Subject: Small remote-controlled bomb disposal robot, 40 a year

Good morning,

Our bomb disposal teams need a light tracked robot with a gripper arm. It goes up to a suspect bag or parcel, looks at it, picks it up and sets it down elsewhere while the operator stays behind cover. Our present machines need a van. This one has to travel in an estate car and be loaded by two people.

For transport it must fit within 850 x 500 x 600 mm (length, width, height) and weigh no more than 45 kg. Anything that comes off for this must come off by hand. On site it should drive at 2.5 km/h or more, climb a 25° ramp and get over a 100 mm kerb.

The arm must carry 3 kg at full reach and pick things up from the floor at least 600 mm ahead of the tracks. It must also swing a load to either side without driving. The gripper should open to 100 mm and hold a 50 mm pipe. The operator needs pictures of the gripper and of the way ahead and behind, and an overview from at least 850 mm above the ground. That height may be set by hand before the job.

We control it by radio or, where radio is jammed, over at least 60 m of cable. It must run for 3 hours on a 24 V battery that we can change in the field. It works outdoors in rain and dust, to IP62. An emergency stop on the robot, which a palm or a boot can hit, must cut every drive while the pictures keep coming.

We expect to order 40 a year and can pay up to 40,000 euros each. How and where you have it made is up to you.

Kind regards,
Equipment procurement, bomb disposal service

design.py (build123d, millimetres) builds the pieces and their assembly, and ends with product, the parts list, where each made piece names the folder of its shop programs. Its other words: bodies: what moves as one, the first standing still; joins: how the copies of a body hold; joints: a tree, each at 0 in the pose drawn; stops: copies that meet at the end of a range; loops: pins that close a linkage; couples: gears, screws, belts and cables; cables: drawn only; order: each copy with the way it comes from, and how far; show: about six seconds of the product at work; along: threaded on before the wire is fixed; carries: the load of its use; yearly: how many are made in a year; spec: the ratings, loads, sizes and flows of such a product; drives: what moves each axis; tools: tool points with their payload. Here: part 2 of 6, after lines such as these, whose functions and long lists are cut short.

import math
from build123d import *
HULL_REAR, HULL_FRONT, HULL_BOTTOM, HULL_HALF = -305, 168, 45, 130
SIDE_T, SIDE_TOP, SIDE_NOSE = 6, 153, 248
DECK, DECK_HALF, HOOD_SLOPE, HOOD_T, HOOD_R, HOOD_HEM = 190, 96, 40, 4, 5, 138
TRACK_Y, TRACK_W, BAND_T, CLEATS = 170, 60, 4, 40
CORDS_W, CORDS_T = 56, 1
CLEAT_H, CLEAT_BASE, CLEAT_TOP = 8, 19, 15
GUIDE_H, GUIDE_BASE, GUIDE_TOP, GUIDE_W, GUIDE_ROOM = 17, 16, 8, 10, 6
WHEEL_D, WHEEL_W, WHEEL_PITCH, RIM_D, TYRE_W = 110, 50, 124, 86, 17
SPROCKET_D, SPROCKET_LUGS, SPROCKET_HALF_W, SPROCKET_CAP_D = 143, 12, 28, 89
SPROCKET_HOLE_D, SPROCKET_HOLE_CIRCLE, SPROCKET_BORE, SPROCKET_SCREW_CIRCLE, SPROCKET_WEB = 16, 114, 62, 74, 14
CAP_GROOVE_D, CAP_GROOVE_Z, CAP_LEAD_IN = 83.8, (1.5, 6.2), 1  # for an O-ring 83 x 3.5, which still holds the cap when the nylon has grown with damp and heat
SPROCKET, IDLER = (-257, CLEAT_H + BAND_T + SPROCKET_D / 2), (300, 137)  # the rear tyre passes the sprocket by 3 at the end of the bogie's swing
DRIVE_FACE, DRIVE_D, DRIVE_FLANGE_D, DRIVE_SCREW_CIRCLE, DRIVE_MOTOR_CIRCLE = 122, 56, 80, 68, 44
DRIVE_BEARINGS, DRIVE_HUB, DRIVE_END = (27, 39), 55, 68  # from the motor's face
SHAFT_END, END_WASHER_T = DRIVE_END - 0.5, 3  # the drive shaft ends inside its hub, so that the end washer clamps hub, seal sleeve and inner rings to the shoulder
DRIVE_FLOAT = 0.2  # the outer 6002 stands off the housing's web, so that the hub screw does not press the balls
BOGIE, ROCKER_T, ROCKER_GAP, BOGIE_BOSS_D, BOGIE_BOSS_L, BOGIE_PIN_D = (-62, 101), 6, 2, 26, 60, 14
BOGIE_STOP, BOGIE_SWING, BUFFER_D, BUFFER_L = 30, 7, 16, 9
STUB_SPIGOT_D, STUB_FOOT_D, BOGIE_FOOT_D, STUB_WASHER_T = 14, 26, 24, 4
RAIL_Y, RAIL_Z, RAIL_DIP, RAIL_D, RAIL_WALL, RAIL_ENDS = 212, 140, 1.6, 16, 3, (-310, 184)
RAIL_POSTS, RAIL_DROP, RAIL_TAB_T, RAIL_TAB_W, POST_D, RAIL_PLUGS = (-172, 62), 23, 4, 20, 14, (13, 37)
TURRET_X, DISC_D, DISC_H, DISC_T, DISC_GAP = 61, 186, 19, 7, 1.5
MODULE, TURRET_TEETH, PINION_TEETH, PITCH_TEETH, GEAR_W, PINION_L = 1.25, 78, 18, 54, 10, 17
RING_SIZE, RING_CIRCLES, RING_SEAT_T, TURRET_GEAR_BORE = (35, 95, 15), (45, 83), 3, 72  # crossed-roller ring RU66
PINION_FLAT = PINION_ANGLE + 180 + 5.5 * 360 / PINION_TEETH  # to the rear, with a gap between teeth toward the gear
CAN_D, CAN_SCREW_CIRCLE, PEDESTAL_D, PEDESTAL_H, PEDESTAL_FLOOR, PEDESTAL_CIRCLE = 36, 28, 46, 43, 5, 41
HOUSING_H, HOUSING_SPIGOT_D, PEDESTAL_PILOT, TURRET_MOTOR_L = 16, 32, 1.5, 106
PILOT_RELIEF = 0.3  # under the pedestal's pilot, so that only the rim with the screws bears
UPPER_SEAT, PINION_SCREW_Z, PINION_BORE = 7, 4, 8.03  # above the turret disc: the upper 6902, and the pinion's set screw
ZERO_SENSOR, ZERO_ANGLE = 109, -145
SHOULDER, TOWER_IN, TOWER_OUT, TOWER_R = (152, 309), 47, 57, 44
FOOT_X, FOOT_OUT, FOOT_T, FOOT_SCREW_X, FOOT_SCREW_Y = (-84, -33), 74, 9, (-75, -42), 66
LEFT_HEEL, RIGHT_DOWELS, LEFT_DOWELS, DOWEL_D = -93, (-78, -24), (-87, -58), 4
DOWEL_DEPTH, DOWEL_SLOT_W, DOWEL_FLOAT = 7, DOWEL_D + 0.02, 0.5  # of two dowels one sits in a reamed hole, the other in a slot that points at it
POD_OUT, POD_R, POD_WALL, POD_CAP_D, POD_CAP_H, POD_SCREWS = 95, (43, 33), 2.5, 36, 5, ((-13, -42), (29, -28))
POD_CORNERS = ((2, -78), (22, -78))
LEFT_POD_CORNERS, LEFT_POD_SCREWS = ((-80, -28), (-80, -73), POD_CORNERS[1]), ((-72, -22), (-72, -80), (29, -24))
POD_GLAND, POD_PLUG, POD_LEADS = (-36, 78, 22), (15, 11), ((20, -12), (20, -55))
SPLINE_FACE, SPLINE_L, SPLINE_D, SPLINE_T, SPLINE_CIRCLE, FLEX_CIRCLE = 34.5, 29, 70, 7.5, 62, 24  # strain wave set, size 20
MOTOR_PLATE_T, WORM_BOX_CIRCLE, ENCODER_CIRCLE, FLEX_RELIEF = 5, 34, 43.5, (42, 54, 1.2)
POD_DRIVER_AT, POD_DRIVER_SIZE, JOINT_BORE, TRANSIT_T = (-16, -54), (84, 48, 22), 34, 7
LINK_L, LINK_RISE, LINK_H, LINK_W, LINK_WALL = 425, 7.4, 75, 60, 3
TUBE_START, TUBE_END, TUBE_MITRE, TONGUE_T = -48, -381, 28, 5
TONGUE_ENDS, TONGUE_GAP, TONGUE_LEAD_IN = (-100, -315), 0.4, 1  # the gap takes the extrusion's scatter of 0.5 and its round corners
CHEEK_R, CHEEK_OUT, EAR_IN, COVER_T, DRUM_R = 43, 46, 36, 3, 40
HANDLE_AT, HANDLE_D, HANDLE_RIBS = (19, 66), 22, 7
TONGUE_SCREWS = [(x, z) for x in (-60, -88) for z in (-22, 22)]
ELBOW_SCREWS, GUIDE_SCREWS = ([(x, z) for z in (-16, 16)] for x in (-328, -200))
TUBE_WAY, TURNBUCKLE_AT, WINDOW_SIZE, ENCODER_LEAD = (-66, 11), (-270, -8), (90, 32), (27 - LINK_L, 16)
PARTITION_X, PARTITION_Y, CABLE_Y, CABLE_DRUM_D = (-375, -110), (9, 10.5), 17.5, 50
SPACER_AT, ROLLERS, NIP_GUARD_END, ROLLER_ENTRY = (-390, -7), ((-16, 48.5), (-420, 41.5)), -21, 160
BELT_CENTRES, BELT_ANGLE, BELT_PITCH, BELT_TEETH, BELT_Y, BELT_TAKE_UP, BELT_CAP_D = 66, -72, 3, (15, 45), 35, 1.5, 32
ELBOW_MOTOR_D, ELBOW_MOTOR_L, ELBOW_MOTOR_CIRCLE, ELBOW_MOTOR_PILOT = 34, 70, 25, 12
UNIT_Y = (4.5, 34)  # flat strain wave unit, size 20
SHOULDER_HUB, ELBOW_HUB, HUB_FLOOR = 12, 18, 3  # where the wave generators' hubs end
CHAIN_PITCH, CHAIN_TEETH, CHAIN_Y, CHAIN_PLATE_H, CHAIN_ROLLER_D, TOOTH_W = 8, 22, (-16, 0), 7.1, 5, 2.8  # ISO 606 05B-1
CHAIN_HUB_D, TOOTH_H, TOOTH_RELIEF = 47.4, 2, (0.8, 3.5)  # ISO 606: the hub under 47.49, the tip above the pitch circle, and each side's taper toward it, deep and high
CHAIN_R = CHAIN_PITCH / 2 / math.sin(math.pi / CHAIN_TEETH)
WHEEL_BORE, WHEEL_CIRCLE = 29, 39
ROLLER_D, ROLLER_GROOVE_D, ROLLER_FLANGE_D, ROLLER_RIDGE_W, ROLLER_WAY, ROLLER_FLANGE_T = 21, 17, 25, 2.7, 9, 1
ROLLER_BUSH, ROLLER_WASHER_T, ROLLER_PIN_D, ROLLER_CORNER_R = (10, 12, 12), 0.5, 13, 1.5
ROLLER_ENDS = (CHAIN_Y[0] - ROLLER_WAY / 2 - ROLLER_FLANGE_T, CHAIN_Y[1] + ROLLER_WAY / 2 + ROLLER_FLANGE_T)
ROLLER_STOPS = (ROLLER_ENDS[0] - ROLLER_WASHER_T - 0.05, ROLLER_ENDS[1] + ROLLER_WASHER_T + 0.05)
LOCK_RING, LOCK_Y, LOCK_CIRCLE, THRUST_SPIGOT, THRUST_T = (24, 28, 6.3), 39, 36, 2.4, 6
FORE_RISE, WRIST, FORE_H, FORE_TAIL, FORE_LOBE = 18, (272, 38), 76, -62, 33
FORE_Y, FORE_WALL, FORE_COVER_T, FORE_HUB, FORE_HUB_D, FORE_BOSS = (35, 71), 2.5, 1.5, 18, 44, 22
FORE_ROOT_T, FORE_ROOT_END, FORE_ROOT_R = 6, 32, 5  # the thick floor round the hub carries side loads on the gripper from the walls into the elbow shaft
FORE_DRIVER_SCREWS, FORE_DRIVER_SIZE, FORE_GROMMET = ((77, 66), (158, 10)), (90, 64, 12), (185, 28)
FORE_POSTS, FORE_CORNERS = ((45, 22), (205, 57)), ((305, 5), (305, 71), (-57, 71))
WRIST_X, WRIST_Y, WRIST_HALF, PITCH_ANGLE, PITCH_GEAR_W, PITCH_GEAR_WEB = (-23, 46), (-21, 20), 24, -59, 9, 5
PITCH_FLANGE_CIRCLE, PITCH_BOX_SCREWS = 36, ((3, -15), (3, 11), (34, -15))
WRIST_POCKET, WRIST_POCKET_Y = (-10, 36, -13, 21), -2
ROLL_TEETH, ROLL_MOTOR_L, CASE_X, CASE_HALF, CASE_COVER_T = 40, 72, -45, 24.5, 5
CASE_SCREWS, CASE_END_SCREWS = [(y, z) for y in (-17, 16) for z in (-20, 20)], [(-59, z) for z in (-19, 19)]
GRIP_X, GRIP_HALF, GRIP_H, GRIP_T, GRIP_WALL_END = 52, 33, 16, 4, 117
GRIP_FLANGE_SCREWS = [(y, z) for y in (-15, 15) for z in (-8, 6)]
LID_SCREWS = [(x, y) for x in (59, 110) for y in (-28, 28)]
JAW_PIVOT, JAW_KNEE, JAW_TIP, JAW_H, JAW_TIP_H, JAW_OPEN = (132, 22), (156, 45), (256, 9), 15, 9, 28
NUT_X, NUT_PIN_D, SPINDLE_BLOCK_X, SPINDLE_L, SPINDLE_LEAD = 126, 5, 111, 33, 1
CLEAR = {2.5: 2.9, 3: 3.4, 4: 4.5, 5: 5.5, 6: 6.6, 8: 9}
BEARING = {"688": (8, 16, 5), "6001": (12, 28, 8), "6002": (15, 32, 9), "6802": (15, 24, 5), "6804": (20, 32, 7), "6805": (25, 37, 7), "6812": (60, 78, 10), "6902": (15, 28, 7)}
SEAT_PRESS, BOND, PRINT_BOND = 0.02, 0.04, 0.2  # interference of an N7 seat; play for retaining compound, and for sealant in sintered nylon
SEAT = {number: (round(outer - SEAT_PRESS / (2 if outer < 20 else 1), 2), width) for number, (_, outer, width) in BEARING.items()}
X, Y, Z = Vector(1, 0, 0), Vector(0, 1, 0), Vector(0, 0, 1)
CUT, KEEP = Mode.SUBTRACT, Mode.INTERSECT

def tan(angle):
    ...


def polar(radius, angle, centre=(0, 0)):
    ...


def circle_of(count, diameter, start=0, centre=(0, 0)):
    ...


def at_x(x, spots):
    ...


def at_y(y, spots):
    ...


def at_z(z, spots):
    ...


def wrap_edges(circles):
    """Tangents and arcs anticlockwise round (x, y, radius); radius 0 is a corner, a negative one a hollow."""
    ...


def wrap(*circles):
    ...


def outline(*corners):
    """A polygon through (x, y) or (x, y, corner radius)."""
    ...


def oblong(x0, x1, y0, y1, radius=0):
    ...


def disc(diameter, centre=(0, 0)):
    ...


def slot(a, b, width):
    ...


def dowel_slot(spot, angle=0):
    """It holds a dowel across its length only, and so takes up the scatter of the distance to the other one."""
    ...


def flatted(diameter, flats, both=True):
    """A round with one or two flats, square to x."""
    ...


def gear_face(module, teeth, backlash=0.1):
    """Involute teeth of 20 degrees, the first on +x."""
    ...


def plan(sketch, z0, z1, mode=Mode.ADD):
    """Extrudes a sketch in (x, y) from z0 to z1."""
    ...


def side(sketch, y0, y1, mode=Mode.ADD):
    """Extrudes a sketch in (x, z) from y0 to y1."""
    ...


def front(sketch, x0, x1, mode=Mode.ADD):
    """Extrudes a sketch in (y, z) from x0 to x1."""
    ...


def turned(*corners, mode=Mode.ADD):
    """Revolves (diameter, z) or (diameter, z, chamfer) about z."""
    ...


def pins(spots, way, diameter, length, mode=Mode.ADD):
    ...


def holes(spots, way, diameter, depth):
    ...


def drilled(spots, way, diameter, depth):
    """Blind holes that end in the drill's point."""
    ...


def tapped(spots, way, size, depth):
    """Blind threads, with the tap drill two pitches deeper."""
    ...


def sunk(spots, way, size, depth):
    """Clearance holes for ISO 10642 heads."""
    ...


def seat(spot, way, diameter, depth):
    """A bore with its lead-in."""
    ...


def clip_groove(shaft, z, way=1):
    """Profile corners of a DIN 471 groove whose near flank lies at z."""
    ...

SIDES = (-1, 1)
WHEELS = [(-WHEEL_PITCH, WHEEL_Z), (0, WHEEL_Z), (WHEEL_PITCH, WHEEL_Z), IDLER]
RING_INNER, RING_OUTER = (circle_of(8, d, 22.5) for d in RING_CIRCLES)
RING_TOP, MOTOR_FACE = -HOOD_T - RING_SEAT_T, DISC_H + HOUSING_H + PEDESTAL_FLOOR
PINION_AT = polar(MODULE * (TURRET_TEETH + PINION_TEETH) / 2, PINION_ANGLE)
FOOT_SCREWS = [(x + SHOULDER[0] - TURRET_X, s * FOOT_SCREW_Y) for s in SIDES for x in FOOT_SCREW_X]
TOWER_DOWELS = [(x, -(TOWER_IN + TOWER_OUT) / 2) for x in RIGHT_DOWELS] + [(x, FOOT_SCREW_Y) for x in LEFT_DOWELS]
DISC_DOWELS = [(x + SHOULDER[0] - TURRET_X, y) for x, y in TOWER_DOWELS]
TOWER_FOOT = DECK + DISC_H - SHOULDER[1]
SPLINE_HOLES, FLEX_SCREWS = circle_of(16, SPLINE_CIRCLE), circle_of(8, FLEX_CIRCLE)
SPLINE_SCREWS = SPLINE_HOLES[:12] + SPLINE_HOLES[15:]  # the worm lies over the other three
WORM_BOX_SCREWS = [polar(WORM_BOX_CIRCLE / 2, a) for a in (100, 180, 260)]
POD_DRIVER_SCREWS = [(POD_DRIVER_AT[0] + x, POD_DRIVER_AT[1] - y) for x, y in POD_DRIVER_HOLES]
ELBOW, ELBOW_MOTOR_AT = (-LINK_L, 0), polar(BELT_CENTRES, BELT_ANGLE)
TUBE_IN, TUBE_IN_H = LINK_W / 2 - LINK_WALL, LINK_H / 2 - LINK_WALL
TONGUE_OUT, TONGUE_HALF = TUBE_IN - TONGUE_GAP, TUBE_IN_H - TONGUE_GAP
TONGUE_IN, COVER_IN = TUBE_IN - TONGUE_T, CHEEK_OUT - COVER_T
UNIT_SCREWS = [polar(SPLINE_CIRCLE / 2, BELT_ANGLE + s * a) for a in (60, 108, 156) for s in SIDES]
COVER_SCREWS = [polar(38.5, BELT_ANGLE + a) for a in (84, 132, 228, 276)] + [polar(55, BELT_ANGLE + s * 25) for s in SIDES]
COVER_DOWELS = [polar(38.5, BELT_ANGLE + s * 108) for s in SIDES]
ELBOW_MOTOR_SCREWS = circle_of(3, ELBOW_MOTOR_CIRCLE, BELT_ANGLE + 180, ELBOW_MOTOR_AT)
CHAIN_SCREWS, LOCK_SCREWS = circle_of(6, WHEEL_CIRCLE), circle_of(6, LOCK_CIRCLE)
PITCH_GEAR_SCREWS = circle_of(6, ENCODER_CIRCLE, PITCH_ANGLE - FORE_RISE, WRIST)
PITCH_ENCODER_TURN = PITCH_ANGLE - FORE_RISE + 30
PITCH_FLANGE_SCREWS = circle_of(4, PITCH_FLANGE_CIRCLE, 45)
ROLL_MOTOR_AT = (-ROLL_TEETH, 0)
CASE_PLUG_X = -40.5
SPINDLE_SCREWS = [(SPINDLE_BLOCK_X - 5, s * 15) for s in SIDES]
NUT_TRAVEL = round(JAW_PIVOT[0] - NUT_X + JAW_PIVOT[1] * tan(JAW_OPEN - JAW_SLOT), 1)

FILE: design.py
def make_rocker():
    ends, play = [(x - BOGIE[0], z - BOGIE[1]) for x, z in WHEELS[:2]], 0.3
    swing = BOGIE_SWING - math.degrees(play / BOGIE_STOP)
    with BuildPart() as part:
        side(wrap((*ends[0], 13), (*ends[1], 13), (0, 0, 17)), 0, ROCKER_T)
        holes([(0, 0, 0)], Y, 20, ROCKER_T)
        holes(at_y(0, ends), Y, 6, ROCKER_T)
        side(slot(*(polar(BOGIE_STOP, s * swing - 90) for s in SIDES), BUFFER_D + 2 * play), 0, ROCKER_T, CUT)  # its ends meet the buffer
    return part.part


def make_bogie_boss():
    with BuildPart() as part:
        turned((BOGIE_PIN_D, 0, 0.5), (19.9, 0, 0.5), (19.9, ROCKER_T), (BOGIE_BOSS_D, ROCKER_T), (BOGIE_BOSS_D, BOGIE_BOSS_L, 1.5), (BOGIE_PIN_D, BOGIE_BOSS_L, 0.5))
    return part.part


def make_bogie_pin():  # like the front stub, it has a spigot in the side plate and an M8 from inside, whose 14 kN keep its foot down to 50 N m
    length, journal = ROCKER_GAP + BOGIE_BOSS_L + 0.2, BOGIE_PIN_D - 0.06
    start, spigot = 0.5 - SIDE_T, STUB_SPIGOT_D - 0.03
    with BuildPart() as part:
        turned((0, start), (spigot, start, 0.5), (spigot, 0), (BOGIE_FOOT_D, 0), (BOGIE_FOOT_D, ROCKER_GAP - 0.1), (journal, ROCKER_GAP - 0.1), (journal, length, 0.5), (0, length))
        tapped([(0, 0, start)], Z, 8, 17.5)
        tapped([(0, 0, length)], -Z, 6, 16)
    return part.part


def make_end_washer():
    with BuildPart() as part:
        plan(disc(22), 0, END_WASHER_T)
        holes([(0, 0, 0)], Z, CLEAR[6], END_WASHER_T)
    return part.part


def track_line(grow):
    return [(x, z, d / 2 + grow) for (x, z), d in ((SPROCKET, SPROCKET_D), (WHEELS[2], WHEEL_D), (IDLER, WHEEL_D))]


def make_track_cords():  # on the pitch line: the peak pull of 270 N stretches them 0.1 %
    with BuildPart() as part:
        side(wrap(*track_line((BAND_T + CORDS_T) / 2)) - wrap(*track_line((BAND_T - CORDS_T) / 2)), -CORDS_W / 2, CORDS_W / 2)
    return part.part


def make_track(corded=True):
    """Without the room for its cords, it is the shape of the mould."""
    cords = Wire(wrap_edges(track_line(BAND_T / 2)))
    first = cords.param_at_point(Vector(SPROCKET[0], CLEAT_H + BAND_T / 2))
    marks = [(first + k / CLEATS) % 1 for k in range(CLEATS)]
    places = [Pos(cords @ u) * Rot(0, 0, math.degrees(math.atan2((cords % u).Y, (cords % u).X))) for u in marks]
    tread, crown, ply = -BAND_T / 2 - CLEAT_H, BAND_T / 2 + GUIDE_H, make_track_cords()
    cleat = outline((-CLEAT_BASE / 2, 0), (-CLEAT_TOP / 2, tread, 2), (CLEAT_TOP / 2, tread, 2), (CLEAT_BASE / 2, 0))
    guide = outline((-GUIDE_BASE / 2, 0.5), (GUIDE_BASE / 2, 0.5), (GUIDE_TOP / 2, crown, 2), (-GUIDE_TOP / 2, crown, 2))
    with BuildPart() as part:
        side(wrap(*track_line(BAND_T)) - wrap(*track_line(0)) + [place * cleat for place in places], -TRACK_W / 2, TRACK_W / 2)
        side(Sketch([place * guide for place in places]), -GUIDE_W / 2, GUIDE_W / 2)
        if corded:
            add(ply, mode=CUT)
        for s in SIDES:
            holes([(place.position.X, s * TRACK_W / 2, place.position.Y) for place in places[::2]], -Y * s, 1.5, (TRACK_W - CORDS_W) / 2)  # the mould's pins hold the cords here
    return part.part


def sprocket_disc(start, lead_in=0.5):
    """z = 0 lies in the middle of the track."""
    turned((SPROCKET_BORE, start), (SPROCKET_D, start), (SPROCKET_D, SPROCKET_HALF_W, 2), (SPROCKET_CAP_D, SPROCKET_HALF_W, lead_in), (SPROCKET_CAP_D, SPROCKET_WEB), (SPROCKET_BORE, SPROCKET_WEB, 0.5))
    holes(at_z(start, circle_of(SPROCKET_LUGS, SPROCKET_HOLE_CIRCLE)), Z, SPROCKET_HOLE_D, SPROCKET_HALF_W - start)
    holes(at_z(start, circle_of(6, SPROCKET_SCREW_CIRCLE)), Z, CLEAR[5], SPROCKET_WEB - start)


def make_sprocket():
    pocket = wrap((SPROCKET_HOLE_CIRCLE / 2, 0, 9), (SPROCKET_D / 2 + 10, 0, 11))
    with BuildPart() as part:
        sprocket_disc(-GUIDE_ROOM, CAP_LEAD_IN)
        plan(Sketch([Rot(0, 0, 360 * k / SPROCKET_LUGS) * pocket for k in range(SPROCKET_LUGS)]), -GUIDE_ROOM, GUIDE_ROOM, CUT)  # the guide teeth drive in these
    return part.part


def make_sprocket_back():
    with BuildPart() as part:
        sprocket_disc(GUIDE_ROOM)
    return part.part


def make_sprocket_cap():
    rim, (near, far) = SPROCKET_CAP_D - 0.2, CAP_GROOVE_Z
    with BuildPart() as part:
        turned((80, 0), (rim, 0, 0.6), (rim, near), (CAP_GROOVE_D, near), (CAP_GROOVE_D, far), (rim, far), (rim, 10, 1.5), (0, 10), (0, 8), (80, 8))  # the groove squeezes its O-ring by a quarter
    return part.part


def make_sprocket_hub():  # z = 0 at the motor's face, as for the next three
    flange, pilot = TRACK_Y + SPROCKET_WEB - DRIVE_FACE, SPROCKET_BORE - 0.1
    with BuildPart() as part:
        turned((DRIVE_D + 2, 38), (pilot, 38, 0.5), (pilot, flange), (88, flange), (88, DRIVE_END + 0.1), (15, DRIVE_END + 0.1), (15, DRIVE_HUB, 0.5), (DRIVE_D + 2, DRIVE_HUB))
        plan(oblong(0, 9.8, -2.5, 2.5), DRIVE_HUB, DRIVE_END + 0.1, CUT)  # keyway, DIN 6885
        holes(at_z(flange, circle_of(6, SPROCKET_SCREW_CIRCLE)), Z, 5, 7)
    return part.part


def make_drive_housing():
    outer, width = SEAT["6002"]
    flange, length, web = HULL_HALF - DRIVE_FACE, DRIVE_HUB - 1, DRIVE_BEARINGS[1] - DRIVE_FLOAT
    with BuildPart() as part:
        turned((outer, 0, 0.5), (DRIVE_D, 0, 1), (DRIVE_D, flange), (DRIVE_FLANGE_D, flange), (DRIVE_FLANGE_D, flange + 6, 0.5), (DRIVE_D, flange + 6), (DRIVE_D, length, 0.5), (outer, length, 0.5),
               (outer, web), (28, web), (28, DRIVE_BEARINGS[0] + width), (outer, DRIVE_BEARINGS[0] + width))
        holes(at_z(flange, circle_of(6, DRIVE_SCREW_CIRCLE)), Z, CLEAR[5], 6)
        holes(at_z(length, circle_of(4, DRIVE_MOTOR_CIRCLE, 45)), -Z, CLEAR[4], length)
        holes(at_z(length, circle_of(4, DRIVE_MOTOR_CIRCLE, 45)), -Z, 7.5, 10)
    return part.part


def make_drive_shaft():
    with BuildPart() as part:
        turned((12, 4, 0.5), (22, 4, 0.5), (22, 25), (20, 25), (20, DRIVE_BEARINGS[0]), (15, DRIVE_BEARINGS[0]), (15, SHAFT_END, 0.5), (0, SHAFT_END), (0, 24), (12, 24))
        plan(oblong(0, 7.8, -2, 2), 4, 20, CUT)  # keyway, DIN 6885
        front(slot((0, DRIVE_HUB + 3), (0, DRIVE_END + 3), 5), 4.5, 8, CUT)
        tapped([(0, 0, SHAFT_END)], -Z, 6, 13)
    return part.part


def make_seal_sleeve():
    with BuildPart() as part:
        turned((15, DRIVE_BEARINGS[1] + 9), (20, DRIVE_BEARINGS[1] + 9, 0.4), (20, DRIVE_HUB, 0.4), (15, DRIVE_HUB))
    return part.part


# ---------------------------------------------------------------- side rails
def make_rail():
    with BuildPart() as part:
        front(disc(RAIL_D) - disc(RAIL_D - 2 * RAIL_WALL), *RAIL_ENDS)
    return part.part


def make_rail_tab():
    half, top = RAIL_TAB_W / 2, RAIL_DROP - RAIL_D / 2
    with BuildPart() as part:
        side(wrap((0, 0, half), (half, top, 0), (-half, top, 0)), -RAIL_TAB_T / 2, RAIL_TAB_T / 2)
        holes([(0, -RAIL_TAB_T / 2, 0)], Y, CLEAR[6], RAIL_TAB_T)
    return part.part


def make_rail_post():
    with BuildPart() as part:
        plan(disc(POST_D) - disc(7), 0, RAIL_Y - RAIL_TAB_T / 2 - HULL_HALF)
    return part.part


def rail_plug(length):
    spigot = RAIL_D - 2 * RAIL_WALL - 0.2
    with BuildPart() as part:
        turned((0, -14), (spigot, -14, 1), (spigot, 0), (RAIL_D + 1, 0), (RAIL_D + 1, length - 6), (RAIL_D - 2, length - 2), (RAIL_D - 8, length), (0, length))
    return part.part


def make_rear_plug():
    return rail_plug(RAIL_PLUGS[0])


def make_front_plug():
    return rail_plug(RAIL_PLUGS[1])


# ---------------------------------------------------------------- turret
def make_turret_gear(stock=0):
    """Stock is left in the bore for grinding."""
    with BuildPart() as part:
        plan(gear_face(MODULE, TURRET_TEETH), 0, GEAR_W)
        holes([(0, 0, 0)], Z, TURRET_GEAR_BORE - 2 * stock, GEAR_W)
        holes(at_z(0, RING_OUTER), Z, 4, GEAR_W)
    return part.part


def make_ring_seat():  # centres the turret gear on the ring, through the hood
    recess, spigot, rim = RING_SIZE[1] + 0.03, TURRET_GEAR_BORE - 0.05, RING_SIZE[1] + 5
    with BuildPart() as part:
        turned((64, RING_TOP), (recess, RING_TOP), (recess, RING_TOP - 3, 0.5), (rim, RING_TOP - 3), (rim, -HOOD_T), (spigot, -HOOD_T), (spigot, 3, 0.5), (64, 3))
        holes(at_z(RING_TOP, RING_OUTER), Z, CLEAR[4], RING_SEAT_T)
    return part.part


def pinion(module, teeth, width, length):
    """A gear whose D bore takes the torque from a gearmotor's 8 mm shaft, 7 over its flat; a set screw on +x holds it endwise."""
    with BuildPart() as part:
        plan(gear_face(module, teeth), 0, width)
        plan(disc(18), width, length)
        plan(flatted(8.1, 7.1, both=False), 0, length, CUT)
        holes([(9, 0, (width + length) / 2)], -X, 4, 9)
    return part.part


def make_pinion():
    return pinion(MODULE, PINION_TEETH, GEAR_W, PINION_L)


def make_turret_pinion(stock=0):  # it runs in two bearings of its own, so the motor's shaft in its D bore gives only torque
    """Stock is left on the journal for grinding. z = 0 lies 1 above the deck, and the flat on +x."""
    disc_top, journal = DISC_H - 1, 15 + SEAT_PRESS / 2 + 2 * stock
    clip = disc_top + UPPER_SEAT + BEARING["6902"][2]
    groove = [(journal if d == 15 else d, z) for d, z in clip_groove(15, clip)]
    with BuildPart() as part:
        plan(gear_face(MODULE, PINION_TEETH), 0, GEAR_W)
        turned((0, GEAR_W), (18, GEAR_W), (18, GEAR_W + 1), (journal, GEAR_W + 1), *groove, (journal, clip + 3.2, 0.4 + stock), (0, clip + 3.2))
        plan(flatted(PINION_BORE, PINION_BORE - 1, both=False), 0, clip + 3.2, CUT)
        holes([(9, 0, disc_top + PINION_SCREW_Z)], -X, 4, 9)  # a set screw between the bearings clamps the shaft's flat
    return part.part


def make_pinion_housing():  # the foot of the pedestal; z = 0 on the turret disc
    (outer, width), spigot, rim = SEAT["6902"], HOUSING_SPIGOT_D - 0.03, HOUSING_H + PEDESTAL_PILOT
    floor = HOUSING_H - PILOT_RELIEF
    with BuildPart() as part:
        turned((outer, -DISC_T, 0.5), (spigot, -DISC_T, 0.5), (spigot, 0), (PEDESTAL_D, 0), (PEDESTAL_D, rim), (CAN_D, rim, 0.3), (CAN_D, floor), (outer, floor, 0.5),
               (outer, UPPER_SEAT), (25, UPPER_SEAT), (25, width - DISC_T), (outer, width - DISC_T))  # the pinion's circlip, lugs and all, turns in this bore, 1 under the pedestal
        holes([(*polar(PEDESTAL_D / 2, PINION_FLAT), PINION_SCREW_Z)], (*polar(-1, PINION_FLAT), 0), 5, 12)  # the key reaches the pinion's set screw here
        holes(at_z(0, circle_of(4, PEDESTAL_CIRCLE, 45)), Z, CLEAR[3], rim)
    return part.part


def make_turret_hub():
    under = DISC_H - DISC_T
    with BuildPart() as part:
        turned((24, RING_TOP - 4, 1), (RING_SIZE[0] - 0.03, RING_TOP - 4, 0.5), (RING_SIZE[0] - 0.03, RING_TOP), (56, RING_TOP, 0.5), (56, under, 0.5), (31.97, under), (31.97, under + 4, 0.5), (24, under + 4, 1))
        holes(at_z(RING_TOP, RING_INNER), Z, CLEAR[4], under - RING_TOP)
    return part.part


def make_turret_disc():
    under = DISC_H - DISC_T
    with BuildPart() as part:
        turned((32, under, 0.5), (DISC_D - 10, under), (DISC_D - 10, DISC_GAP), (DISC_D, DISC_GAP, 0.5), (DISC_D, DISC_H, 1), (32, DISC_H))
        holes(at_z(under, RING_INNER), Z, CLEAR[4], DISC_T)
        holes(at_z(under, FOOT_SCREWS), Z, 6, DISC_T)
        holes(at_z(under, DISC_DOWELS), Z, DOWEL_D, DISC_T)
        holes([(*PINION_AT, under)], Z, HOUSING_SPIGOT_D, DISC_T)
        sunk(at_z(under, circle_of(4, PEDESTAL_CIRCLE, 45, PINION_AT)), Z, 3, DISC_T)
        drilled([(*polar(DISC_D / 2, ZERO_ANGLE), 8)], (*polar(-1, ZERO_ANGLE), 0), 6, 2)  # for the zero magnet
    return part.part


def make_pedestal():
    with BuildPart() as part:
        turned((20, 0), (CAN_D - 0.03, 0, 0.2), (CAN_D - 0.03, PEDESTAL_PILOT), (PEDESTAL_D, PEDESTAL_PILOT), (PEDESTAL_D, PEDESTAL_H, 1), (CAN_D + 0.4, PEDESTAL_H, 0.5), (CAN_D + 0.4, PEDESTAL_FLOOR), (20, PEDESTAL_FLOOR))
        sunk(at_z(0, circle_of(4, CAN_SCREW_CIRCLE)), Z, 3, PEDESTAL_FLOOR)
        tapped(at_z(PEDESTAL_PILOT, circle_of(4, PEDESTAL_CIRCLE, 45)), Z, 3, 8.5)
    return part.part


# ---------------------------------------------------------------- shoulder towers
def tower_plate(s, heel, corner, pod_screws):
    """What both towers share; s is the side, heel the foot's rear end, and corner the round above it."""
    side(wrap((0, 0, TOWER_R), corner, (heel, TOWER_FOOT, 0), (-10, TOWER_FOOT, 0), (24, -83, 12)), s * TOWER_IN, s * TOWER_OUT)
    side(oblong(heel, FOOT_X[1], TOWER_FOOT, TOWER_FOOT + FOOT_T), s * TOWER_OUT, s * FOOT_OUT)
    holes([(x, s * FOOT_SCREW_Y, TOWER_FOOT) for x in FOOT_SCREW_X], Z, CLEAR[6], FOOT_T)
    holes(at_y(s * TOWER_IN, pod_screws), Y * s, 3, TOWER_OUT - TOWER_IN)

def make_right_tower():
    bore, _, width = BEARING["6812"]
    with BuildPart() as part:
        tower_plate(-1, FOOT_X[0], (FOOT_X[0] + 5, -40, 5), POD_SCREWS)
        holes([(*TOWER_DOWELS[0], TOWER_FOOT)], Z, DOWEL_D, DOWEL_DEPTH)
        plan(dowel_slot(TOWER_DOWELS[1]), TOWER_FOOT, TOWER_FOOT + DOWEL_DEPTH, CUT)
        side(disc(bore + 5), -TOWER_IN, -CHEEK_OUT)
        side(disc(bore), -CHEEK_OUT, width - CHEEK_OUT)  # carries the 6812
        chamfer(part.faces().sort_by(Axis.Y)[-1].edges(), 0.5)
        side(disc(54), -TOWER_OUT, 0, CUT)
        side(disc(SPLINE_D), -TOWER_OUT, 1 - TOWER_OUT, CUT)  # centres the circular spline
        tapped(at_y(1 - TOWER_OUT, SPLINE_SCREWS), Y, 3, 6.5)
    return part.part


def make_left_tower():
    outer, width = SEAT["6805"]
    with BuildPart() as part:
        tower_plate(1, LEFT_HEEL, (*LEFT_POD_CORNERS[0], LEFT_POD_CORNERS[0][0] - LEFT_HEEL), LEFT_POD_SCREWS)
        holes([(*TOWER_DOWELS[2], TOWER_FOOT)], Z, DOWEL_D, FOOT_T)
        plan(dowel_slot(TOWER_DOWELS[3]), TOWER_FOOT, TOWER_FOOT + FOOT_T, CUT)
        seat((0, TOWER_IN, 0), Y, outer, width)
        side(disc(JOINT_BORE), TOWER_IN, TOWER_OUT, CUT)
        holes(at_y(TOWER_IN, circle_of(2, ENCODER_CIRCLE) + POD_DRIVER_SCREWS), Y, 3, TOWER_OUT - TOWER_IN)
    return part.part


def pod_shell(part, s, corners, screws):
    """A drive cover, lofted from the tower to its outer face; s is the side."""
    def section(y, radius, grow):
        return Plane.XZ.offset(-s * y) * wrap((0, 0, radius), *((x, z, grow) for x, z in corners))

    loft([section(TOWER_OUT, POD_R[0], 12), section(POD_OUT, POD_R[1], 9)], ruled=True)
    fillet(part.faces().sort_by(Axis.Y)[-(s > 0)].edges(), 4)
    loft([section(TOWER_OUT, POD_R[0] - POD_WALL, 12 - POD_WALL), section(POD_OUT - POD_WALL, POD_R[1] - POD_WALL + 0.5, 9.2 - POD_WALL)], ruled=True, mode=CUT)
    pins(at_y(s * TOWER_OUT, screws), Y * s, 6.4, 27)
    pins(at_y(s * (TOWER_OUT + 24), screws), Y * s, 8.6, POD_OUT - TOWER_OUT - 25)
    holes(at_y(s * TOWER_OUT, screws), Y * s, CLEAR[3], 40)
    holes(at_y(s * (TOWER_OUT + 32), screws), Y * s, 6.2, 10)


def make_right_pod():
    x, y, z = POD_GLAND
    with BuildPart() as part:
        pod_shell(part, -1, POD_CORNERS, POD_SCREWS)
        side(disc(POD_CAP_D), -POD_OUT, -POD_OUT - POD_CAP_H)
        fillet(part.faces().sort_by(Axis.Y)[0].edges(), 1.5)
        side(disc(POD_CAP_D - 2 * POD_WALL), POD_WALL - POD_OUT, POD_WALL - POD_OUT - POD_CAP_H, CUT)
        pins([(x, -y, z)], X, 13, 13)
        holes([(x, -y, z)], X, 8 + PRINT_BOND, 20)
    return part.part


def transit_face(squeeze):
    """The cable transit's section, in (y, z); it stands on the tower, in line with the driver's sockets."""
    half = POD_DRIVER_SIZE[1] / 2 - 1 + squeeze
    return outline((TOWER_OUT, POD_DRIVER_AT[1] - half), *((TOWER_OUT + POD_DRIVER_SIZE[2] + 1 + squeeze, POD_DRIVER_AT[1] + s * half, 3) for s in SIDES), (TOWER_OUT, POD_DRIVER_AT[1] + half))


def make_left_pod():
    with BuildPart() as part:
        pod_shell(part, 1, LEFT_POD_CORNERS, LEFT_POD_SCREWS)
        holes([(POD_PLUG[0], POD_OUT, POD_PLUG[1])], -Y, 12.4, 5)
        holes(at_y(POD_OUT, POD_LEADS), -Y, 6, 5)
        front(transit_face(0), LEFT_HEEL, LEFT_HEEL + TRANSIT_T + 1, CUT)
    return part.part


def make_motor_plate():
    with BuildPart() as part:
        turned((22, 0, 0.5), (SPLINE_D + 0.02, 0), (SPLINE_D + 0.02, -2, 0.4), (SPLINE_D + 3, -2), (SPLINE_D + 3, MOTOR_PLATE_T, 0.5), (22, MOTOR_PLATE_T, 0.5))  # the rim centres it on the circular spline
        sunk(at_z(MOTOR_PLATE_T, SPLINE_SCREWS), -Z, 3, MOTOR_PLATE_T)
        holes(at_z(0, WORM_BOX_SCREWS), Z, 4, MOTOR_PLATE_T)
        plan(disc(FLEX_RELIEF[1]) - disc(FLEX_RELIEF[0]), 0, FLEX_RELIEF[2], CUT)  # the flexspline's rim and the wave bearing run free in this
    return part.part


# ---------------------------------------------------------------- lower link
def cheek_face(handle=False, motor=False):
    ear = [(*HANDLE_AT, 10), (*ROLLERS[0], 8)] if handle else []
    lobe = [(*ELBOW_MOTOR_AT, 21)] if motor else []
    return wrap(*ear, (TUBE_START + 2, LINK_H / 2 - 2, 2), (TUBE_START + 2, 2 - LINK_H / 2, 2), *lobe, (0, 0, CHEEK_R))


def tongue_nose(s, x, way):
    """The lead-in at a tongue's end; way points to its root."""
    plan(outline((x, s * TONGUE_OUT), (x + way * TONGUE_LEAD_IN, s * TONGUE_OUT), (x, s * (TONGUE_OUT - TONGUE_LEAD_IN))), -TONGUE_HALF, TONGUE_HALF, CUT)


def cheek_tongue(s):
    """The boss that centres the drum guard, and the tongue that goes into the link tube."""
    side(wrap((0, 0, DRUM_R - 2.7), (TUBE_START, TONGUE_HALF, 0), (TUBE_START, -TONGUE_HALF, 0)), s * TONGUE_OUT, s * LINK_W / 2)
    side(outline((-36.5, TONGUE_HALF), (TONGUE_ENDS[0], TONGUE_HALF, 4), (TONGUE_ENDS[0], -TONGUE_HALF, 4), (-36.5, -TONGUE_HALF)), s * TONGUE_IN, s * TONGUE_OUT)
    tongue_nose(s, TONGUE_ENDS[0], 1)
    holes(at_y(s * TONGUE_IN, TONGUE_SCREWS), Y * s, 5, TONGUE_T)


def make_right_cheek():
    outer, width = SEAT["6812"]
    with BuildPart() as part:
        side(cheek_face(handle=True), -EAR_IN, -CHEEK_OUT)
        side(cheek_face(), -LINK_W / 2, -EAR_IN)
        cheek_tongue(-1)
        seat((0, -CHEEK_OUT, 0), Y, outer, width)
        side(disc(73), -CHEEK_OUT, -SPLINE_FACE, CUT)
        holes(at_y(-SPLINE_FACE, FLEX_SCREWS), Y, 5, 10)
        holes([(0, -SPLINE_FACE, 0)], Y, 14, 3)  # centres the flexspline; blind, so the reducer is shut off from the chains
        sunk(at_y(-CHEEK_OUT, [HANDLE_AT]), Y, 6, CHEEK_OUT - EAR_IN)
        sunk(at_y(-CHEEK_OUT, ROLLERS[:1]), Y, 4, CHEEK_OUT - EAR_IN)
    return part.part


def make_left_cheek():
    with BuildPart() as part:
        side(cheek_face(handle=True, motor=True), EAR_IN, COVER_IN)
        side(cheek_face(motor=True), LINK_W / 2, EAR_IN)
        cheek_tongue(1)
        side(disc(SPLINE_D), TONGUE_IN, UNIT_Y[1], CUT)
        side(wrap((0, 0, 24), (*ELBOW_MOTOR_AT, 10)) + disc(36, ELBOW_MOTOR_AT), UNIT_Y[1], COVER_IN, CUT)  # belt room
        for spot, width in [(ELBOW_MOTOR_AT, ELBOW_MOTOR_PILOT + 0.1)] + [(spot, CLEAR[3]) for spot in ELBOW_MOTOR_SCREWS]:
            side(slot(*(polar(s * BELT_TAKE_UP, BELT_ANGLE, spot) for s in SIDES), width), LINK_W / 2, UNIT_Y[1], CUT)  # the motor slides to tension the belt
        holes(at_y(COVER_IN, COVER_DOWELS), -Y, DOWEL_D, 6)
        holes(at_y(COVER_IN, UNIT_SCREWS), -Y, CLEAR[3], 9)
        holes(at_y(COVER_IN, UNIT_SCREWS), -Y, 6, 3.5)
        tapped(at_y(COVER_IN, COVER_SCREWS), -Y, 3, 6)
        holes(at_y(COVER_IN, [HANDLE_AT]), -Y, CLEAR[6], COVER_IN - EAR_IN)
        holes(at_y(COVER_IN, ROLLERS[:1]), -Y, CLEAR[4], COVER_IN - EAR_IN)
    return part.part


def make_belt_cover():  # with the link's left trunnion
    with BuildPart() as part:
        side(cheek_face(handle=True, motor=True), COVER_IN, CHEEK_OUT)
        side(disc(28.5), CHEEK_OUT, TOWER_IN)
        side(disc(25), TOWER_IN, 61)
        chamfer(part.faces().sort_by(Axis.Y)[-1].edges(), 0.5)
        seat((0, COVER_IN, 0), Y, SEAT["688"][0], 6)
        seat((0, 61, 0), -Y, SEAT["688"][0], 9)
        side(disc(14), COVER_IN, 61, CUT)
        sunk(at_y(CHEEK_OUT, COVER_SCREWS), -Y, 3, COVER_T)
        holes(at_y(CHEEK_OUT, COVER_DOWELS[1:]), -Y, DOWEL_D, COVER_T)
        side(dowel_slot(COVER_DOWELS[0], BELT_ANGLE + 90), COVER_IN, CHEEK_OUT, CUT)
        holes(at_y(CHEEK_OUT, [ELBOW_MOTOR_AT]), -Y, BELT_CAP_D, COVER_T)  # the belt is checked and tensioned through this
        holes(at_y(CHEEK_OUT, [HANDLE_AT]), -Y, 11.5, COVER_T)
        holes(at_y(CHEEK_OUT, ROLLERS[:1]), -Y, 8.5, COVER_T)
    return part.part


def make_input_shaft():  # z is the link's y; a screw in its end draws wave generator and pulley to its collar
    end = ELBOW_HUB + HUB_FLOOR + 0.2
    with BuildPart() as part:
        turned((0, end), (8, end, 0.5), (8, BELT_Y + 7), (10.5, BELT_Y + 7), (10.5, COVER_IN + 1), (8, COVER_IN + 1), *clip_groove(8, 57), (8, 59.5, 0.4), (0, 59.5))
        front(oblong(-5, 5, end, BELT_Y + 6), 3.3, 5, CUT)
        tapped([(0, 0, end)], Z, 4, 8.5)
    return part.part


def make_drum_guard():
    half, y0, y1 = LINK_W / 2 - 0.1, ROLLER_STOPS[0] - 2, ROLLER_STOPS[1] + 1

    def hood(wall, end):
        return wrap((0, 0, 34 + wall), (*ROLLERS[0], 18 + wall)) & oblong(end, DRUM_R, 15, 80)

    with BuildPart() as part:
        side(wrap((0, 0, DRUM_R), (TUBE_START + 0.2, LINK_H / 2, 0), (TUBE_START + 0.2, -LINK_H / 2, 0)), -half, half)
        side(hood(2, NIP_GUARD_END), y0 - 2, y1 + 2)  # keeps a hand on the handle from the chains and their roller
        side(wrap((0, 0, DRUM_R - 2.4), (TUBE_START, TONGUE_HALF + 0.4, 0), (TUBE_START, -TONGUE_HALF - 0.4, 0)), -half, half, CUT)
        side(hood(0, TUBE_START), y0, y1, CUT)  # the chains leave to the rear
        side(slot(ROLLERS[0], polar(30, ROLLER_ENTRY, ROLLERS[0]), ROLLER_PIN_D + 0.6), y0 - 2, y1 + 2, CUT)  # the roller pin slides in here, from above the shell
        side((disc(2 * DRUM_R + 2) - disc(2 * DRUM_R - 1.6)) & oblong(0, DRUM_R + 1, -DRUM_R - 1, DRUM_R + 1), 12, 13.5, CUT)  # seam
    return part.part


def make_handle():
    ribs = [(d, (k - (HANDLE_RIBS - 1) / 2) * 8 + z) for k in range(HANDLE_RIBS) for d, z in ((HANDLE_D, -1), (HANDLE_D - 2, -1), (HANDLE_D - 2, 1), (HANDLE_D, 1))]
    with BuildPart() as part:
        turned((0, -EAR_IN), (HANDLE_D, -EAR_IN, 1), *ribs, (HANDLE_D, EAR_IN, 1), (0, EAR_IN))
        for s in SIDES:
            tapped([(0, 0, s * EAR_IN)], -Z * s, 6, 15)
    return part.part


def make_chain_roller(stock=0):  # one for both chains, whose rollers ride on its ridges between flanges; at the elbow's peak its 2.1 kN press the bushes with 9 MPa
    """z is the link's y. Stock is left in the bore for grinding."""
    bore, (start, end), way, ridge = ROLLER_BUSH[1] - SEAT_PRESS - 2 * stock, ROLLER_ENDS, ROLLER_WAY / 2, ROLLER_RIDGE_W / 2
    flank = [(ROLLER_FLANGE_D, way), (ROLLER_GROOVE_D, way), (ROLLER_GROOVE_D, ridge), (ROLLER_D, ridge)]
    track = [(d, -z) for d, z in flank] + flank[::-1]
    with BuildPart() as part:
        turned((bore, start, 0.4 + stock), (ROLLER_FLANGE_D, start), *((d, y + z) for y in CHAIN_Y for d, z in track), (ROLLER_FLANGE_D, end), (bore, end, 0.4 + stock))
        fillet(part.edges().filter_by(GeomType.CIRCLE).filter_by(lambda edge: abs(edge.radius - ROLLER_GROOVE_D / 2) < 0.01), ROLLER_CORNER_R)
    return part.part


def roller_pin(half):
    """The chain roller turns between its shoulder and a circlip, with a washer at each; z is the link's y."""
    journal, (clip, shoulder) = ROLLER_BUSH[0] - 0.04, ROLLER_STOPS
    groove = [(min(d, journal), z) for d, z in clip_groove(ROLLER_BUSH[0], clip, -1)]
    with BuildPart() as part:
        turned((0, -half), (journal, -half, 0.4), *groove, (journal, shoulder), (ROLLER_PIN_D, shoulder), (ROLLER_PIN_D, half, 0.4), (0, half))
        for s in SIDES:
            tapped([(0, 0, s * half)], -Z * s, 4, 10.5)
    return part.part


def make_shoulder_roller_pin():
    return roller_pin(EAR_IN)


def make_elbow_roller_pin():
    return roller_pin(TONGUE_OUT)


def mitre_x(z):
    return TUBE_END - z * tan(TUBE_MITRE)


def window(grow):
    length, width = WINDOW_SIZE
    return slot(((width - length) / 2, 0), ((length - width) / 2, 0), width + grow)


def make_link_tube():
    half = LINK_H / 2
    with BuildPart() as part:
        side(outline((TUBE_START, -half), (TUBE_START, half), (mitre_x(half), half), (mitre_x(-half), -half)), -LINK_W / 2, LINK_W / 2)
        front(oblong(-TUBE_IN, TUBE_IN, LINK_WALL - half, half - LINK_WALL), -LINK_L, 0, CUT)
        for s in SIDES:
            holes(at_y(s * LINK_W / 2, TONGUE_SCREWS), -Y * s, CLEAR[5], LINK_WALL)
            holes(at_y(s * LINK_W / 2, ELBOW_SCREWS), -Y * s, CLEAR[4], LINK_WALL)
        holes(at_y(-LINK_W / 2, GUIDE_SCREWS), Y, CLEAR[3], LINK_WALL)
        holes(at_z(-half, [TUBE_WAY]), Z, 18, LINK_WALL)  # cable way
        plan(Pos(*TURNBUCKLE_AT) * window(0), -half, LINK_WALL - half, CUT)  # two spanners reach the turnbuckles and their lock nuts here
    return part.part


def tongue_shim(s, face, spots, size):
    """The epoxy between a tongue and the raw inside of the tube. It cures in a jig before the screws are drawn tight, so they neither spread the cheeks nor cock their bearings; the tongue has release agent on it."""
    with BuildPart() as part:
        side(face, s * TONGUE_IN, s * TUBE_IN)
        side(oblong(-LINK_L, 0, -TONGUE_HALF, TONGUE_HALF), s * TONGUE_IN, s * TONGUE_OUT, CUT)
        holes(at_y(s * TONGUE_IN, spots), Y * s, CLEAR[size], TONGUE_T)
    return part.part


def make_shoulder_shim():  # the left one; turned over, it is the right one
    return tongue_shim(1, oblong(TONGUE_ENDS[0] + 4, TUBE_START, -TUBE_IN_H, TUBE_IN_H), TONGUE_SCREWS, 5)


def make_elbow_shim(s):
    end = TONGUE_ENDS[1] - 4
    return tongue_shim(s, outline((end, -TUBE_IN_H), (end, TUBE_IN_H), *((mitre_x(z), z) for z in (TUBE_IN_H, -TUBE_IN_H))), ELBOW_SCREWS, 4)


def make_chain_guide():  # carries the slack run, and walls the arm cable off from the chains
    x, low = GUIDE_SCREWS[0][0], LINK_WALL - LINK_H / 2 + 0.2
    with BuildPart() as part:
        front(outline((-TUBE_IN, low), (22, low), (22, 24, 4), (-TUBE_IN, 24)), x - 7, x + 7)
        front(oblong(CHAIN_Y[0] - 5.5, CHAIN_Y[1] + 5.5, -CHAIN_R - CHAIN_PLATE_H / 2 - 0.3, -22, 1), x - 7, x + 7, CUT)
        front(oblong(-14, 19, -10, 10, 4), x - 7, x + 7, CUT)
        side(oblong(*PARTITION_X, low, -low, 6), *PARTITION_Y)
        holes(at_y(-TUBE_IN, GUIDE_SCREWS), Y, 2.3, 12)
    return part.part


def elbow_cheek(s):
    outer, width = SEAT["6805"]
    with BuildPart() as part:
        side(wrap((*ELBOW, LINK_H / 2), (mitre_x(-LINK_H / 2) - 0.2, -LINK_H / 2, 0), (mitre_x(54) - 4.7, 54, 4), (-LINK_L - 18, 48, 10)), s * TONGUE_OUT, s * LINK_W / 2)
        side(wrap((*ELBOW, TONGUE_HALF), (TONGUE_ENDS[1] - 4, 4 - TONGUE_HALF, 4), (TONGUE_ENDS[1] - 4, TONGUE_HALF - 4, 4)), s * TONGUE_IN, s * TONGUE_OUT)
        side(disc(ROLLER_FLANGE_D + 3, ROLLERS[1]), s * TONGUE_IN, s * TONGUE_OUT, CUT)  # room for the chain roller and its circlip
        tongue_nose(s, TONGUE_ENDS[1], -1)
        seat((-LINK_L, s * TONGUE_IN, 0), Y * s, outer, width)
        holes([(-LINK_L, s * TONGUE_IN, 0)], Y * s, JOINT_BORE, 10)
        holes(at_y(s * TONGUE_IN, ELBOW_SCREWS), Y * s, 4, TONGUE_T)
        holes(at_y(s * TONGUE_IN, [SPACER_AT]), Y * s, CLEAR[5], 10)
        holes(at_y(s * TONGUE_IN, ROLLERS[1:]), Y * s, CLEAR[4], 10)
        if s < 0:
            holes(at_y(-TONGUE_IN, circle_of(2, ENCODER_CIRCLE, 90, ELBOW)), -Y, 3, 10)
            holes(at_y(-TONGUE_IN, [ENCODER_LEAD]), -Y, 7, 10)  # the encoder's lead
    return part.part


def make_right_elbow_cheek():
    return elbow_cheek(-1)


def make_left_elbow_cheek():
    return elbow_cheek(1)


def make_elbow_spacer():
    with BuildPart() as part:
        turned((0, -TONGUE_IN), (9, -TONGUE_IN, 0.4), (9, TONGUE_IN, 0.4), (0, TONGUE_IN))
        for s in SIDES:
            tapped([(0, 0, s * TONGUE_IN)], -Z * s, 5, 10)
    return part.part


def make_chain_wheel():  # z is the link's y; the chain's plates pass the hub by 0.7
    low, tip, half, (relief, height) = CHAIN_Y[0] - TOOTH_W / 2, 2 * (CHAIN_R + TOOTH_H), TOOTH_W / 2, TOOTH_RELIEF
    row = [(CHAIN_HUB_D, -half), (tip - 2 * height, -half), (tip, relief - half), (tip, half - relief), (tip - 2 * height, half), (CHAIN_HUB_D, half)]
    gap = wrap((CHAIN_R, 0, CHAIN_ROLLER_D / 2 + 0.1), (CHAIN_R + 6, 0, 5))  # the roller's seat spans 133 degrees
    with BuildPart() as part:
        turned((WHEEL_BORE, low), *[(d, y + z) for y in CHAIN_Y for d, z in row][1:], (CHAIN_HUB_D, UNIT_Y[0], 0.5), (WHEEL_BORE, UNIT_Y[0], 0.5))
        plan(Sketch([Rot(0, 0, 360 * k / CHAIN_TEETH) * gap for k in range(CHAIN_TEETH)]), low, UNIT_Y[0], CUT)
        holes(at_z(low, CHAIN_SCREWS), Z, CLEAR[4], 25)
    return part.part


def make_elbow_shaft():  # z is the link's y
    end, journal = FORE_Y[0] + FORE_HUB + 3, LOCK_RING[0]
    with BuildPart() as part:
        turned((0, -35), (25, -35, 0.5), (25, -TONGUE_IN), (WHEEL_BORE - 0.03, -TONGUE_IN, 0.2), (WHEEL_BORE - 0.03, UNIT_Y[0]), (47, UNIT_Y[0]), (47, 10.5, 0.5), (28.5, 10.5), (28.5, TONGUE_IN), (25, TONGUE_IN),
               (25, FORE_Y[0]), (journal, FORE_Y[0]), (journal, end, 0.5), (15, end, 1), (15, 6), (0, 6))
        holes(at_z(UNIT_Y[0], CHAIN_SCREWS), Z, 4, 6)
        holes([(-15, 0, CABLE_Y - 1)], X, 10, 15)  # the arm cable enters here
    return part.part


def make_cable_drum():  # the arm cable winds onto it, and its round nose leads the cable into the elbow shaft
    y0, y1, nose, angle = CABLE_Y - 3, CABLE_Y + 3, 10, 130
    with BuildPart() as part:
        side(disc(CABLE_DRUM_D + 6), y0 - 1.1, y1 + 1.1)
        side(disc(CABLE_DRUM_D + 8) - disc(CABLE_DRUM_D) + outline((0, -5), (0, 0), polar(40, angle), (-40, 20), (-40, -5)), y0, y1, CUT)
        side(disc(2 * nose, polar(CABLE_DRUM_D / 2 - nose - 0.1, angle)), y0, y1)
        side(disc(28.5 + PRINT_BOND), y0 - 1.1, y1 + 1.1, CUT)
    return part.part


def make_thrust_ring():  # six screws at 2.5 N m press the two locking rings with 20 kN, which then hold 88 N m
    bore, outer, top = LOCK_RING[0] + 0.1, LOCK_RING[1] - 0.1, THRUST_SPIGOT + THRUST_T
    with BuildPart() as part:
        turned((bore, 0), (outer, 0, 0.2), (outer, THRUST_SPIGOT), (FORE_HUB_D - 1, THRUST_SPIGOT), (FORE_HUB_D - 1, top, 0.5), (bore, top, 0.5))
        holes(at_z(THRUST_SPIGOT, LOCK_SCREWS), Z, CLEAR[4], THRUST_T)
    return part.part


# ---------------------------------------------------------------- forearm
def fore_face(inset, radius):
    nose, top = WRIST[0] + FORE_H / 2 - inset - radius, FORE_H - inset - radius
    tail = FORE_TAIL + 5 + 1.5 * (inset + radius - 5)  # the tail's corner is acute, so a rounder one lies further in
    return wrap((0, 0, FORE_LOBE - inset), (120, -60, -60 - inset), (nose, inset + radius, radius), (nose, top, radius), (tail, top, radius))


def make_forearm():
    near, far = FORE_Y
    outer, width = SEAT["6805"]
    hollow = fore_face(FORE_WALL, 14)
    deep = (hollow & oblong(FORE_ROOT_END, WRIST[0] + FORE_H, -FORE_H, FORE_H)).face()
    with BuildPart() as part:
        side(fore_face(0, 5), near, far)
        side(hollow, near + FORE_ROOT_T, far, CUT)
        side(deep.fillet_2d(FORE_ROOT_R, deep.vertices().group_by(Axis.X)[0]), near + FORE_WALL, far, CUT)
        side(disc(FORE_HUB_D), near, near + FORE_HUB)
        side(disc(50, WRIST), near, near + FORE_BOSS)
        pins(at_y(near, FORE_POSTS), Y, 9, far - near)
        holes([(0, near, 0)], Y, LOCK_RING[0] + 0.02, FORE_HUB)
        seat((0, near + FORE_HUB, 0), -Y, LOCK_RING[1], near + FORE_HUB - LOCK_Y)
        tapped(at_y(near + FORE_HUB, LOCK_SCREWS), -Y, 4, 11.5)
        seat((WRIST[0], near, WRIST[1]), Y, outer, width)
        seat((WRIST[0], near + FORE_BOSS, WRIST[1]), -Y, outer, width)
        side(disc(JOINT_BORE, WRIST), near, far, CUT)
        tapped(at_y(near, PITCH_GEAR_SCREWS), Y, 3, 8)
        tapped(at_y(near + FORE_BOSS, circle_of(2, ENCODER_CIRCLE, PITCH_ENCODER_TURN, WRIST)), -Y, 3, 6)
        tapped(at_y(far, FORE_POSTS + FORE_CORNERS), -Y, 3, 8)
        holes(at_y(near, FORE_DRIVER_SCREWS), Y, CLEAR[3], FORE_WALL)
        holes(at_y(near, [FORE_GROMMET]), Y, 10, FORE_WALL)
    return part.part


def make_forearm_cover():
    with BuildPart() as part:
        side(fore_face(0, 5), 0, FORE_COVER_T)
        holes(at_y(0, FORE_POSTS + FORE_CORNERS), Y, CLEAR[3], FORE_COVER_T)
    return part.part


def make_pitch_gear():
    with BuildPart() as part:
        plan(gear_face(MODULE, PITCH_TEETH), 0, PITCH_GEAR_W)
        holes([(0, 0, 0)], Z, 34, PITCH_GEAR_W)
        holes([(0, 0, PITCH_GEAR_WEB)], Z, 57, PITCH_GEAR_W)
        sunk(at_z(PITCH_GEAR_WEB, circle_of(6, ENCODER_CIRCLE)), -Z, 3, PITCH_GEAR_WEB)
    return part.part


def make_pitch_shaft():  # z is the wrist's y
    foot, clip = WRIST_Y[1], FORE_Y[0] + FORE_BOSS
    with BuildPart() as part:
        turned((18, foot - 2), (21.97, foot - 2, 0.4), (21.97, foot), (45, foot), (45, foot + 5, 0.3), (27.4, foot + 5), (27.4, FORE_Y[0]), (25, FORE_Y[0]), *clip_groove(25, clip), (25, clip + 7, 0.5), (18, clip + 7))
        sunk(at_z(foot + 5, PITCH_FLANGE_SCREWS), -Z, 3, 5)
    return part.part


# ---------------------------------------------------------------- wrist and gripper
def make_wrist_body():
    outer, width = SEAT["6804"]
    with BuildPart() as part:
        front(oblong(*WRIST_Y, -WRIST_HALF, WRIST_HALF, 2), *WRIST_X)
        holes([(WRIST_X[0], 0, 0)], X, 27, WRIST_X[1] - WRIST_X[0])
        for x, way in zip(WRIST_X, (X, -X)):
            seat((x, 0, 0), way, outer, width)
        side(oblong(*WRIST_POCKET, 6.5), WRIST_Y[0], WRIST_POCKET_Y, CUT)  # behind the roll motor
        holes([(0, WRIST_Y[1], 0)], -Y, 22, 2.5)  # centres the pitch shaft
        tapped(at_y(WRIST_Y[1], PITCH_FLANGE_SCREWS), -Y, 3, 8)
        tapped(at_z(-WRIST_HALF, PITCH_BOX_SCREWS), Z, 4, 7.5)
        tapped(at_x(WRIST_X[0], CASE_SCREWS), X, 3, 9)
    return part.part


def case_face():
    return oblong(ROLL_MOTOR_AT[0] - CASE_HALF, CASE_HALF, -CASE_HALF, CASE_HALF, 4)


def make_gear_case():
    wall = WRIST_X[0] - 5
    with BuildPart() as part:
        front(case_face(), CASE_X, WRIST_X[0])
        front(disc(ROLL_TEETH + 4) + disc(ROLL_TEETH + 4, ROLL_MOTOR_AT), CASE_X, wall, CUT)
        holes([(wall, 0, 0)], X, 28.5, 5)
        holes(at_x(wall, [ROLL_MOTOR_AT]), X, 20, 5)
        sunk(at_x(wall, circle_of(4, CAN_SCREW_CIRCLE, 0, ROLL_MOTOR_AT)), X, 3, 5)
        holes(at_x(CASE_X, CASE_SCREWS), X, CLEAR[3], WRIST_X[0] - CASE_X)
        tapped(at_x(CASE_X, CASE_END_SCREWS), X, 3, 8)
        holes([(CASE_PLUG_X, ROLL_MOTOR_AT[0] - CASE_HALF, 0)], Y, 5, 4)  # the key reaches the pinion's set screw here
    return part.part


def make_case_cover():
    with BuildPart() as part:
        front(case_face(), -CASE_COVER_T, 0)
        holes(at_x(0, CASE_SCREWS + CASE_END_SCREWS), -X, CLEAR[3], CASE_COVER_T)
        holes([(0, 0, 0)], -X, 12.5, CASE_COVER_T)  # the slip ring's seat
    return part.part


def make_roll_shaft():  # z is the wrist's x
    with BuildPart() as part:
        turned((12.5, -40), (20, -40, 0.5), *clip_groove(20, -37, -1), (20, WRIST_X[1]), (23.5, WRIST_X[1]), (23.5, GRIP_X - 4.5), (43, GRIP_X - 4.5), (43, GRIP_X, 0.3), (17.97, GRIP_X), (17.97, GRIP_X + 2, 0.4), (12.5, GRIP_X + 2))
        for s in SIDES:
            plan(oblong(-12, 12, s * 8.5, s * 12), -40, WRIST_X[0] + 0.2, CUT)
        sunk(at_z(GRIP_X - 4.5, GRIP_FLANGE_SCREWS), Z, 3, 4.5)
    return part.part


def make_roll_gear():
    with BuildPart() as part:
        plan(gear_face(1, ROLL_TEETH), 0, 8)
        plan(disc(23.5), 8, 14)
        plan(Rot(0, 0, 90 - 180 / ROLL_TEETH) * flatted(20.1, 17.1), 0, 14, CUT)
    return part.part


def make_roll_pinion():
    return pinion(1, ROLL_TEETH, 8, 15)


def grip_face():
    radius = GRIP_HALF - JAW_PIVOT[1]
    return wrap((GRIP_X + 2, 2 - GRIP_HALF, 2), (JAW_PIVOT[0], -JAW_PIVOT[1], radius), (*JAW_PIVOT, radius), (GRIP_X + 2, GRIP_HALF - 2, 2))


def nut_groove():
    return slot((NUT_X - 0.2, 0), (NUT_X + NUT_TRAVEL + 0.2, 0), NUT_PIN_D + 0.1)

def make_gripper_body():
    inner, pivots = GRIP_H - GRIP_T, [(JAW_PIVOT[0], s * JAW_PIVOT[1]) for s in SIDES]
    with BuildPart() as part:
        plan(grip_face(), -GRIP_H, inner)
        plan(oblong(GRIP_X + 8, SPINDLE_BLOCK_X, -23, 23, 3), -inner, inner, CUT)  # the spindle's thrust bears on this pocket's front
        plan(oblong(SPINDLE_BLOCK_X, GRIP_WALL_END, -12, 12), -inner, inner, CUT)
        plan(oblong(GRIP_X + 4, GRIP_X + 16, -12, 12, 3), -inner, inner, CUT)  # room for the leads behind the motor
        plan(oblong(GRIP_WALL_END, 160, -40, 40), -inner, inner, CUT)
        plan(nut_groove(), -inner - 2, -inner, CUT)
        holes(at_z(-GRIP_H, pivots), Z, 6, GRIP_T)
        holes(at_z(-GRIP_H, SPINDLE_SCREWS), Z, 3, GRIP_T)
        holes(at_z(-GRIP_H, LID_SCREWS), Z, CLEAR[3], 2 * GRIP_H)
        holes(at_z(-GRIP_H, LID_SCREWS), Z, 6, 2)
        holes([(GRIP_X, 0, 0)], X, 18, 2.5)  # centres the roll shaft
        holes([(GRIP_X, 0, 0)], X, 12, 5)
        holes(at_x(GRIP_X, GRIP_FLANGE_SCREWS), X, 3, 9)
    return part.part
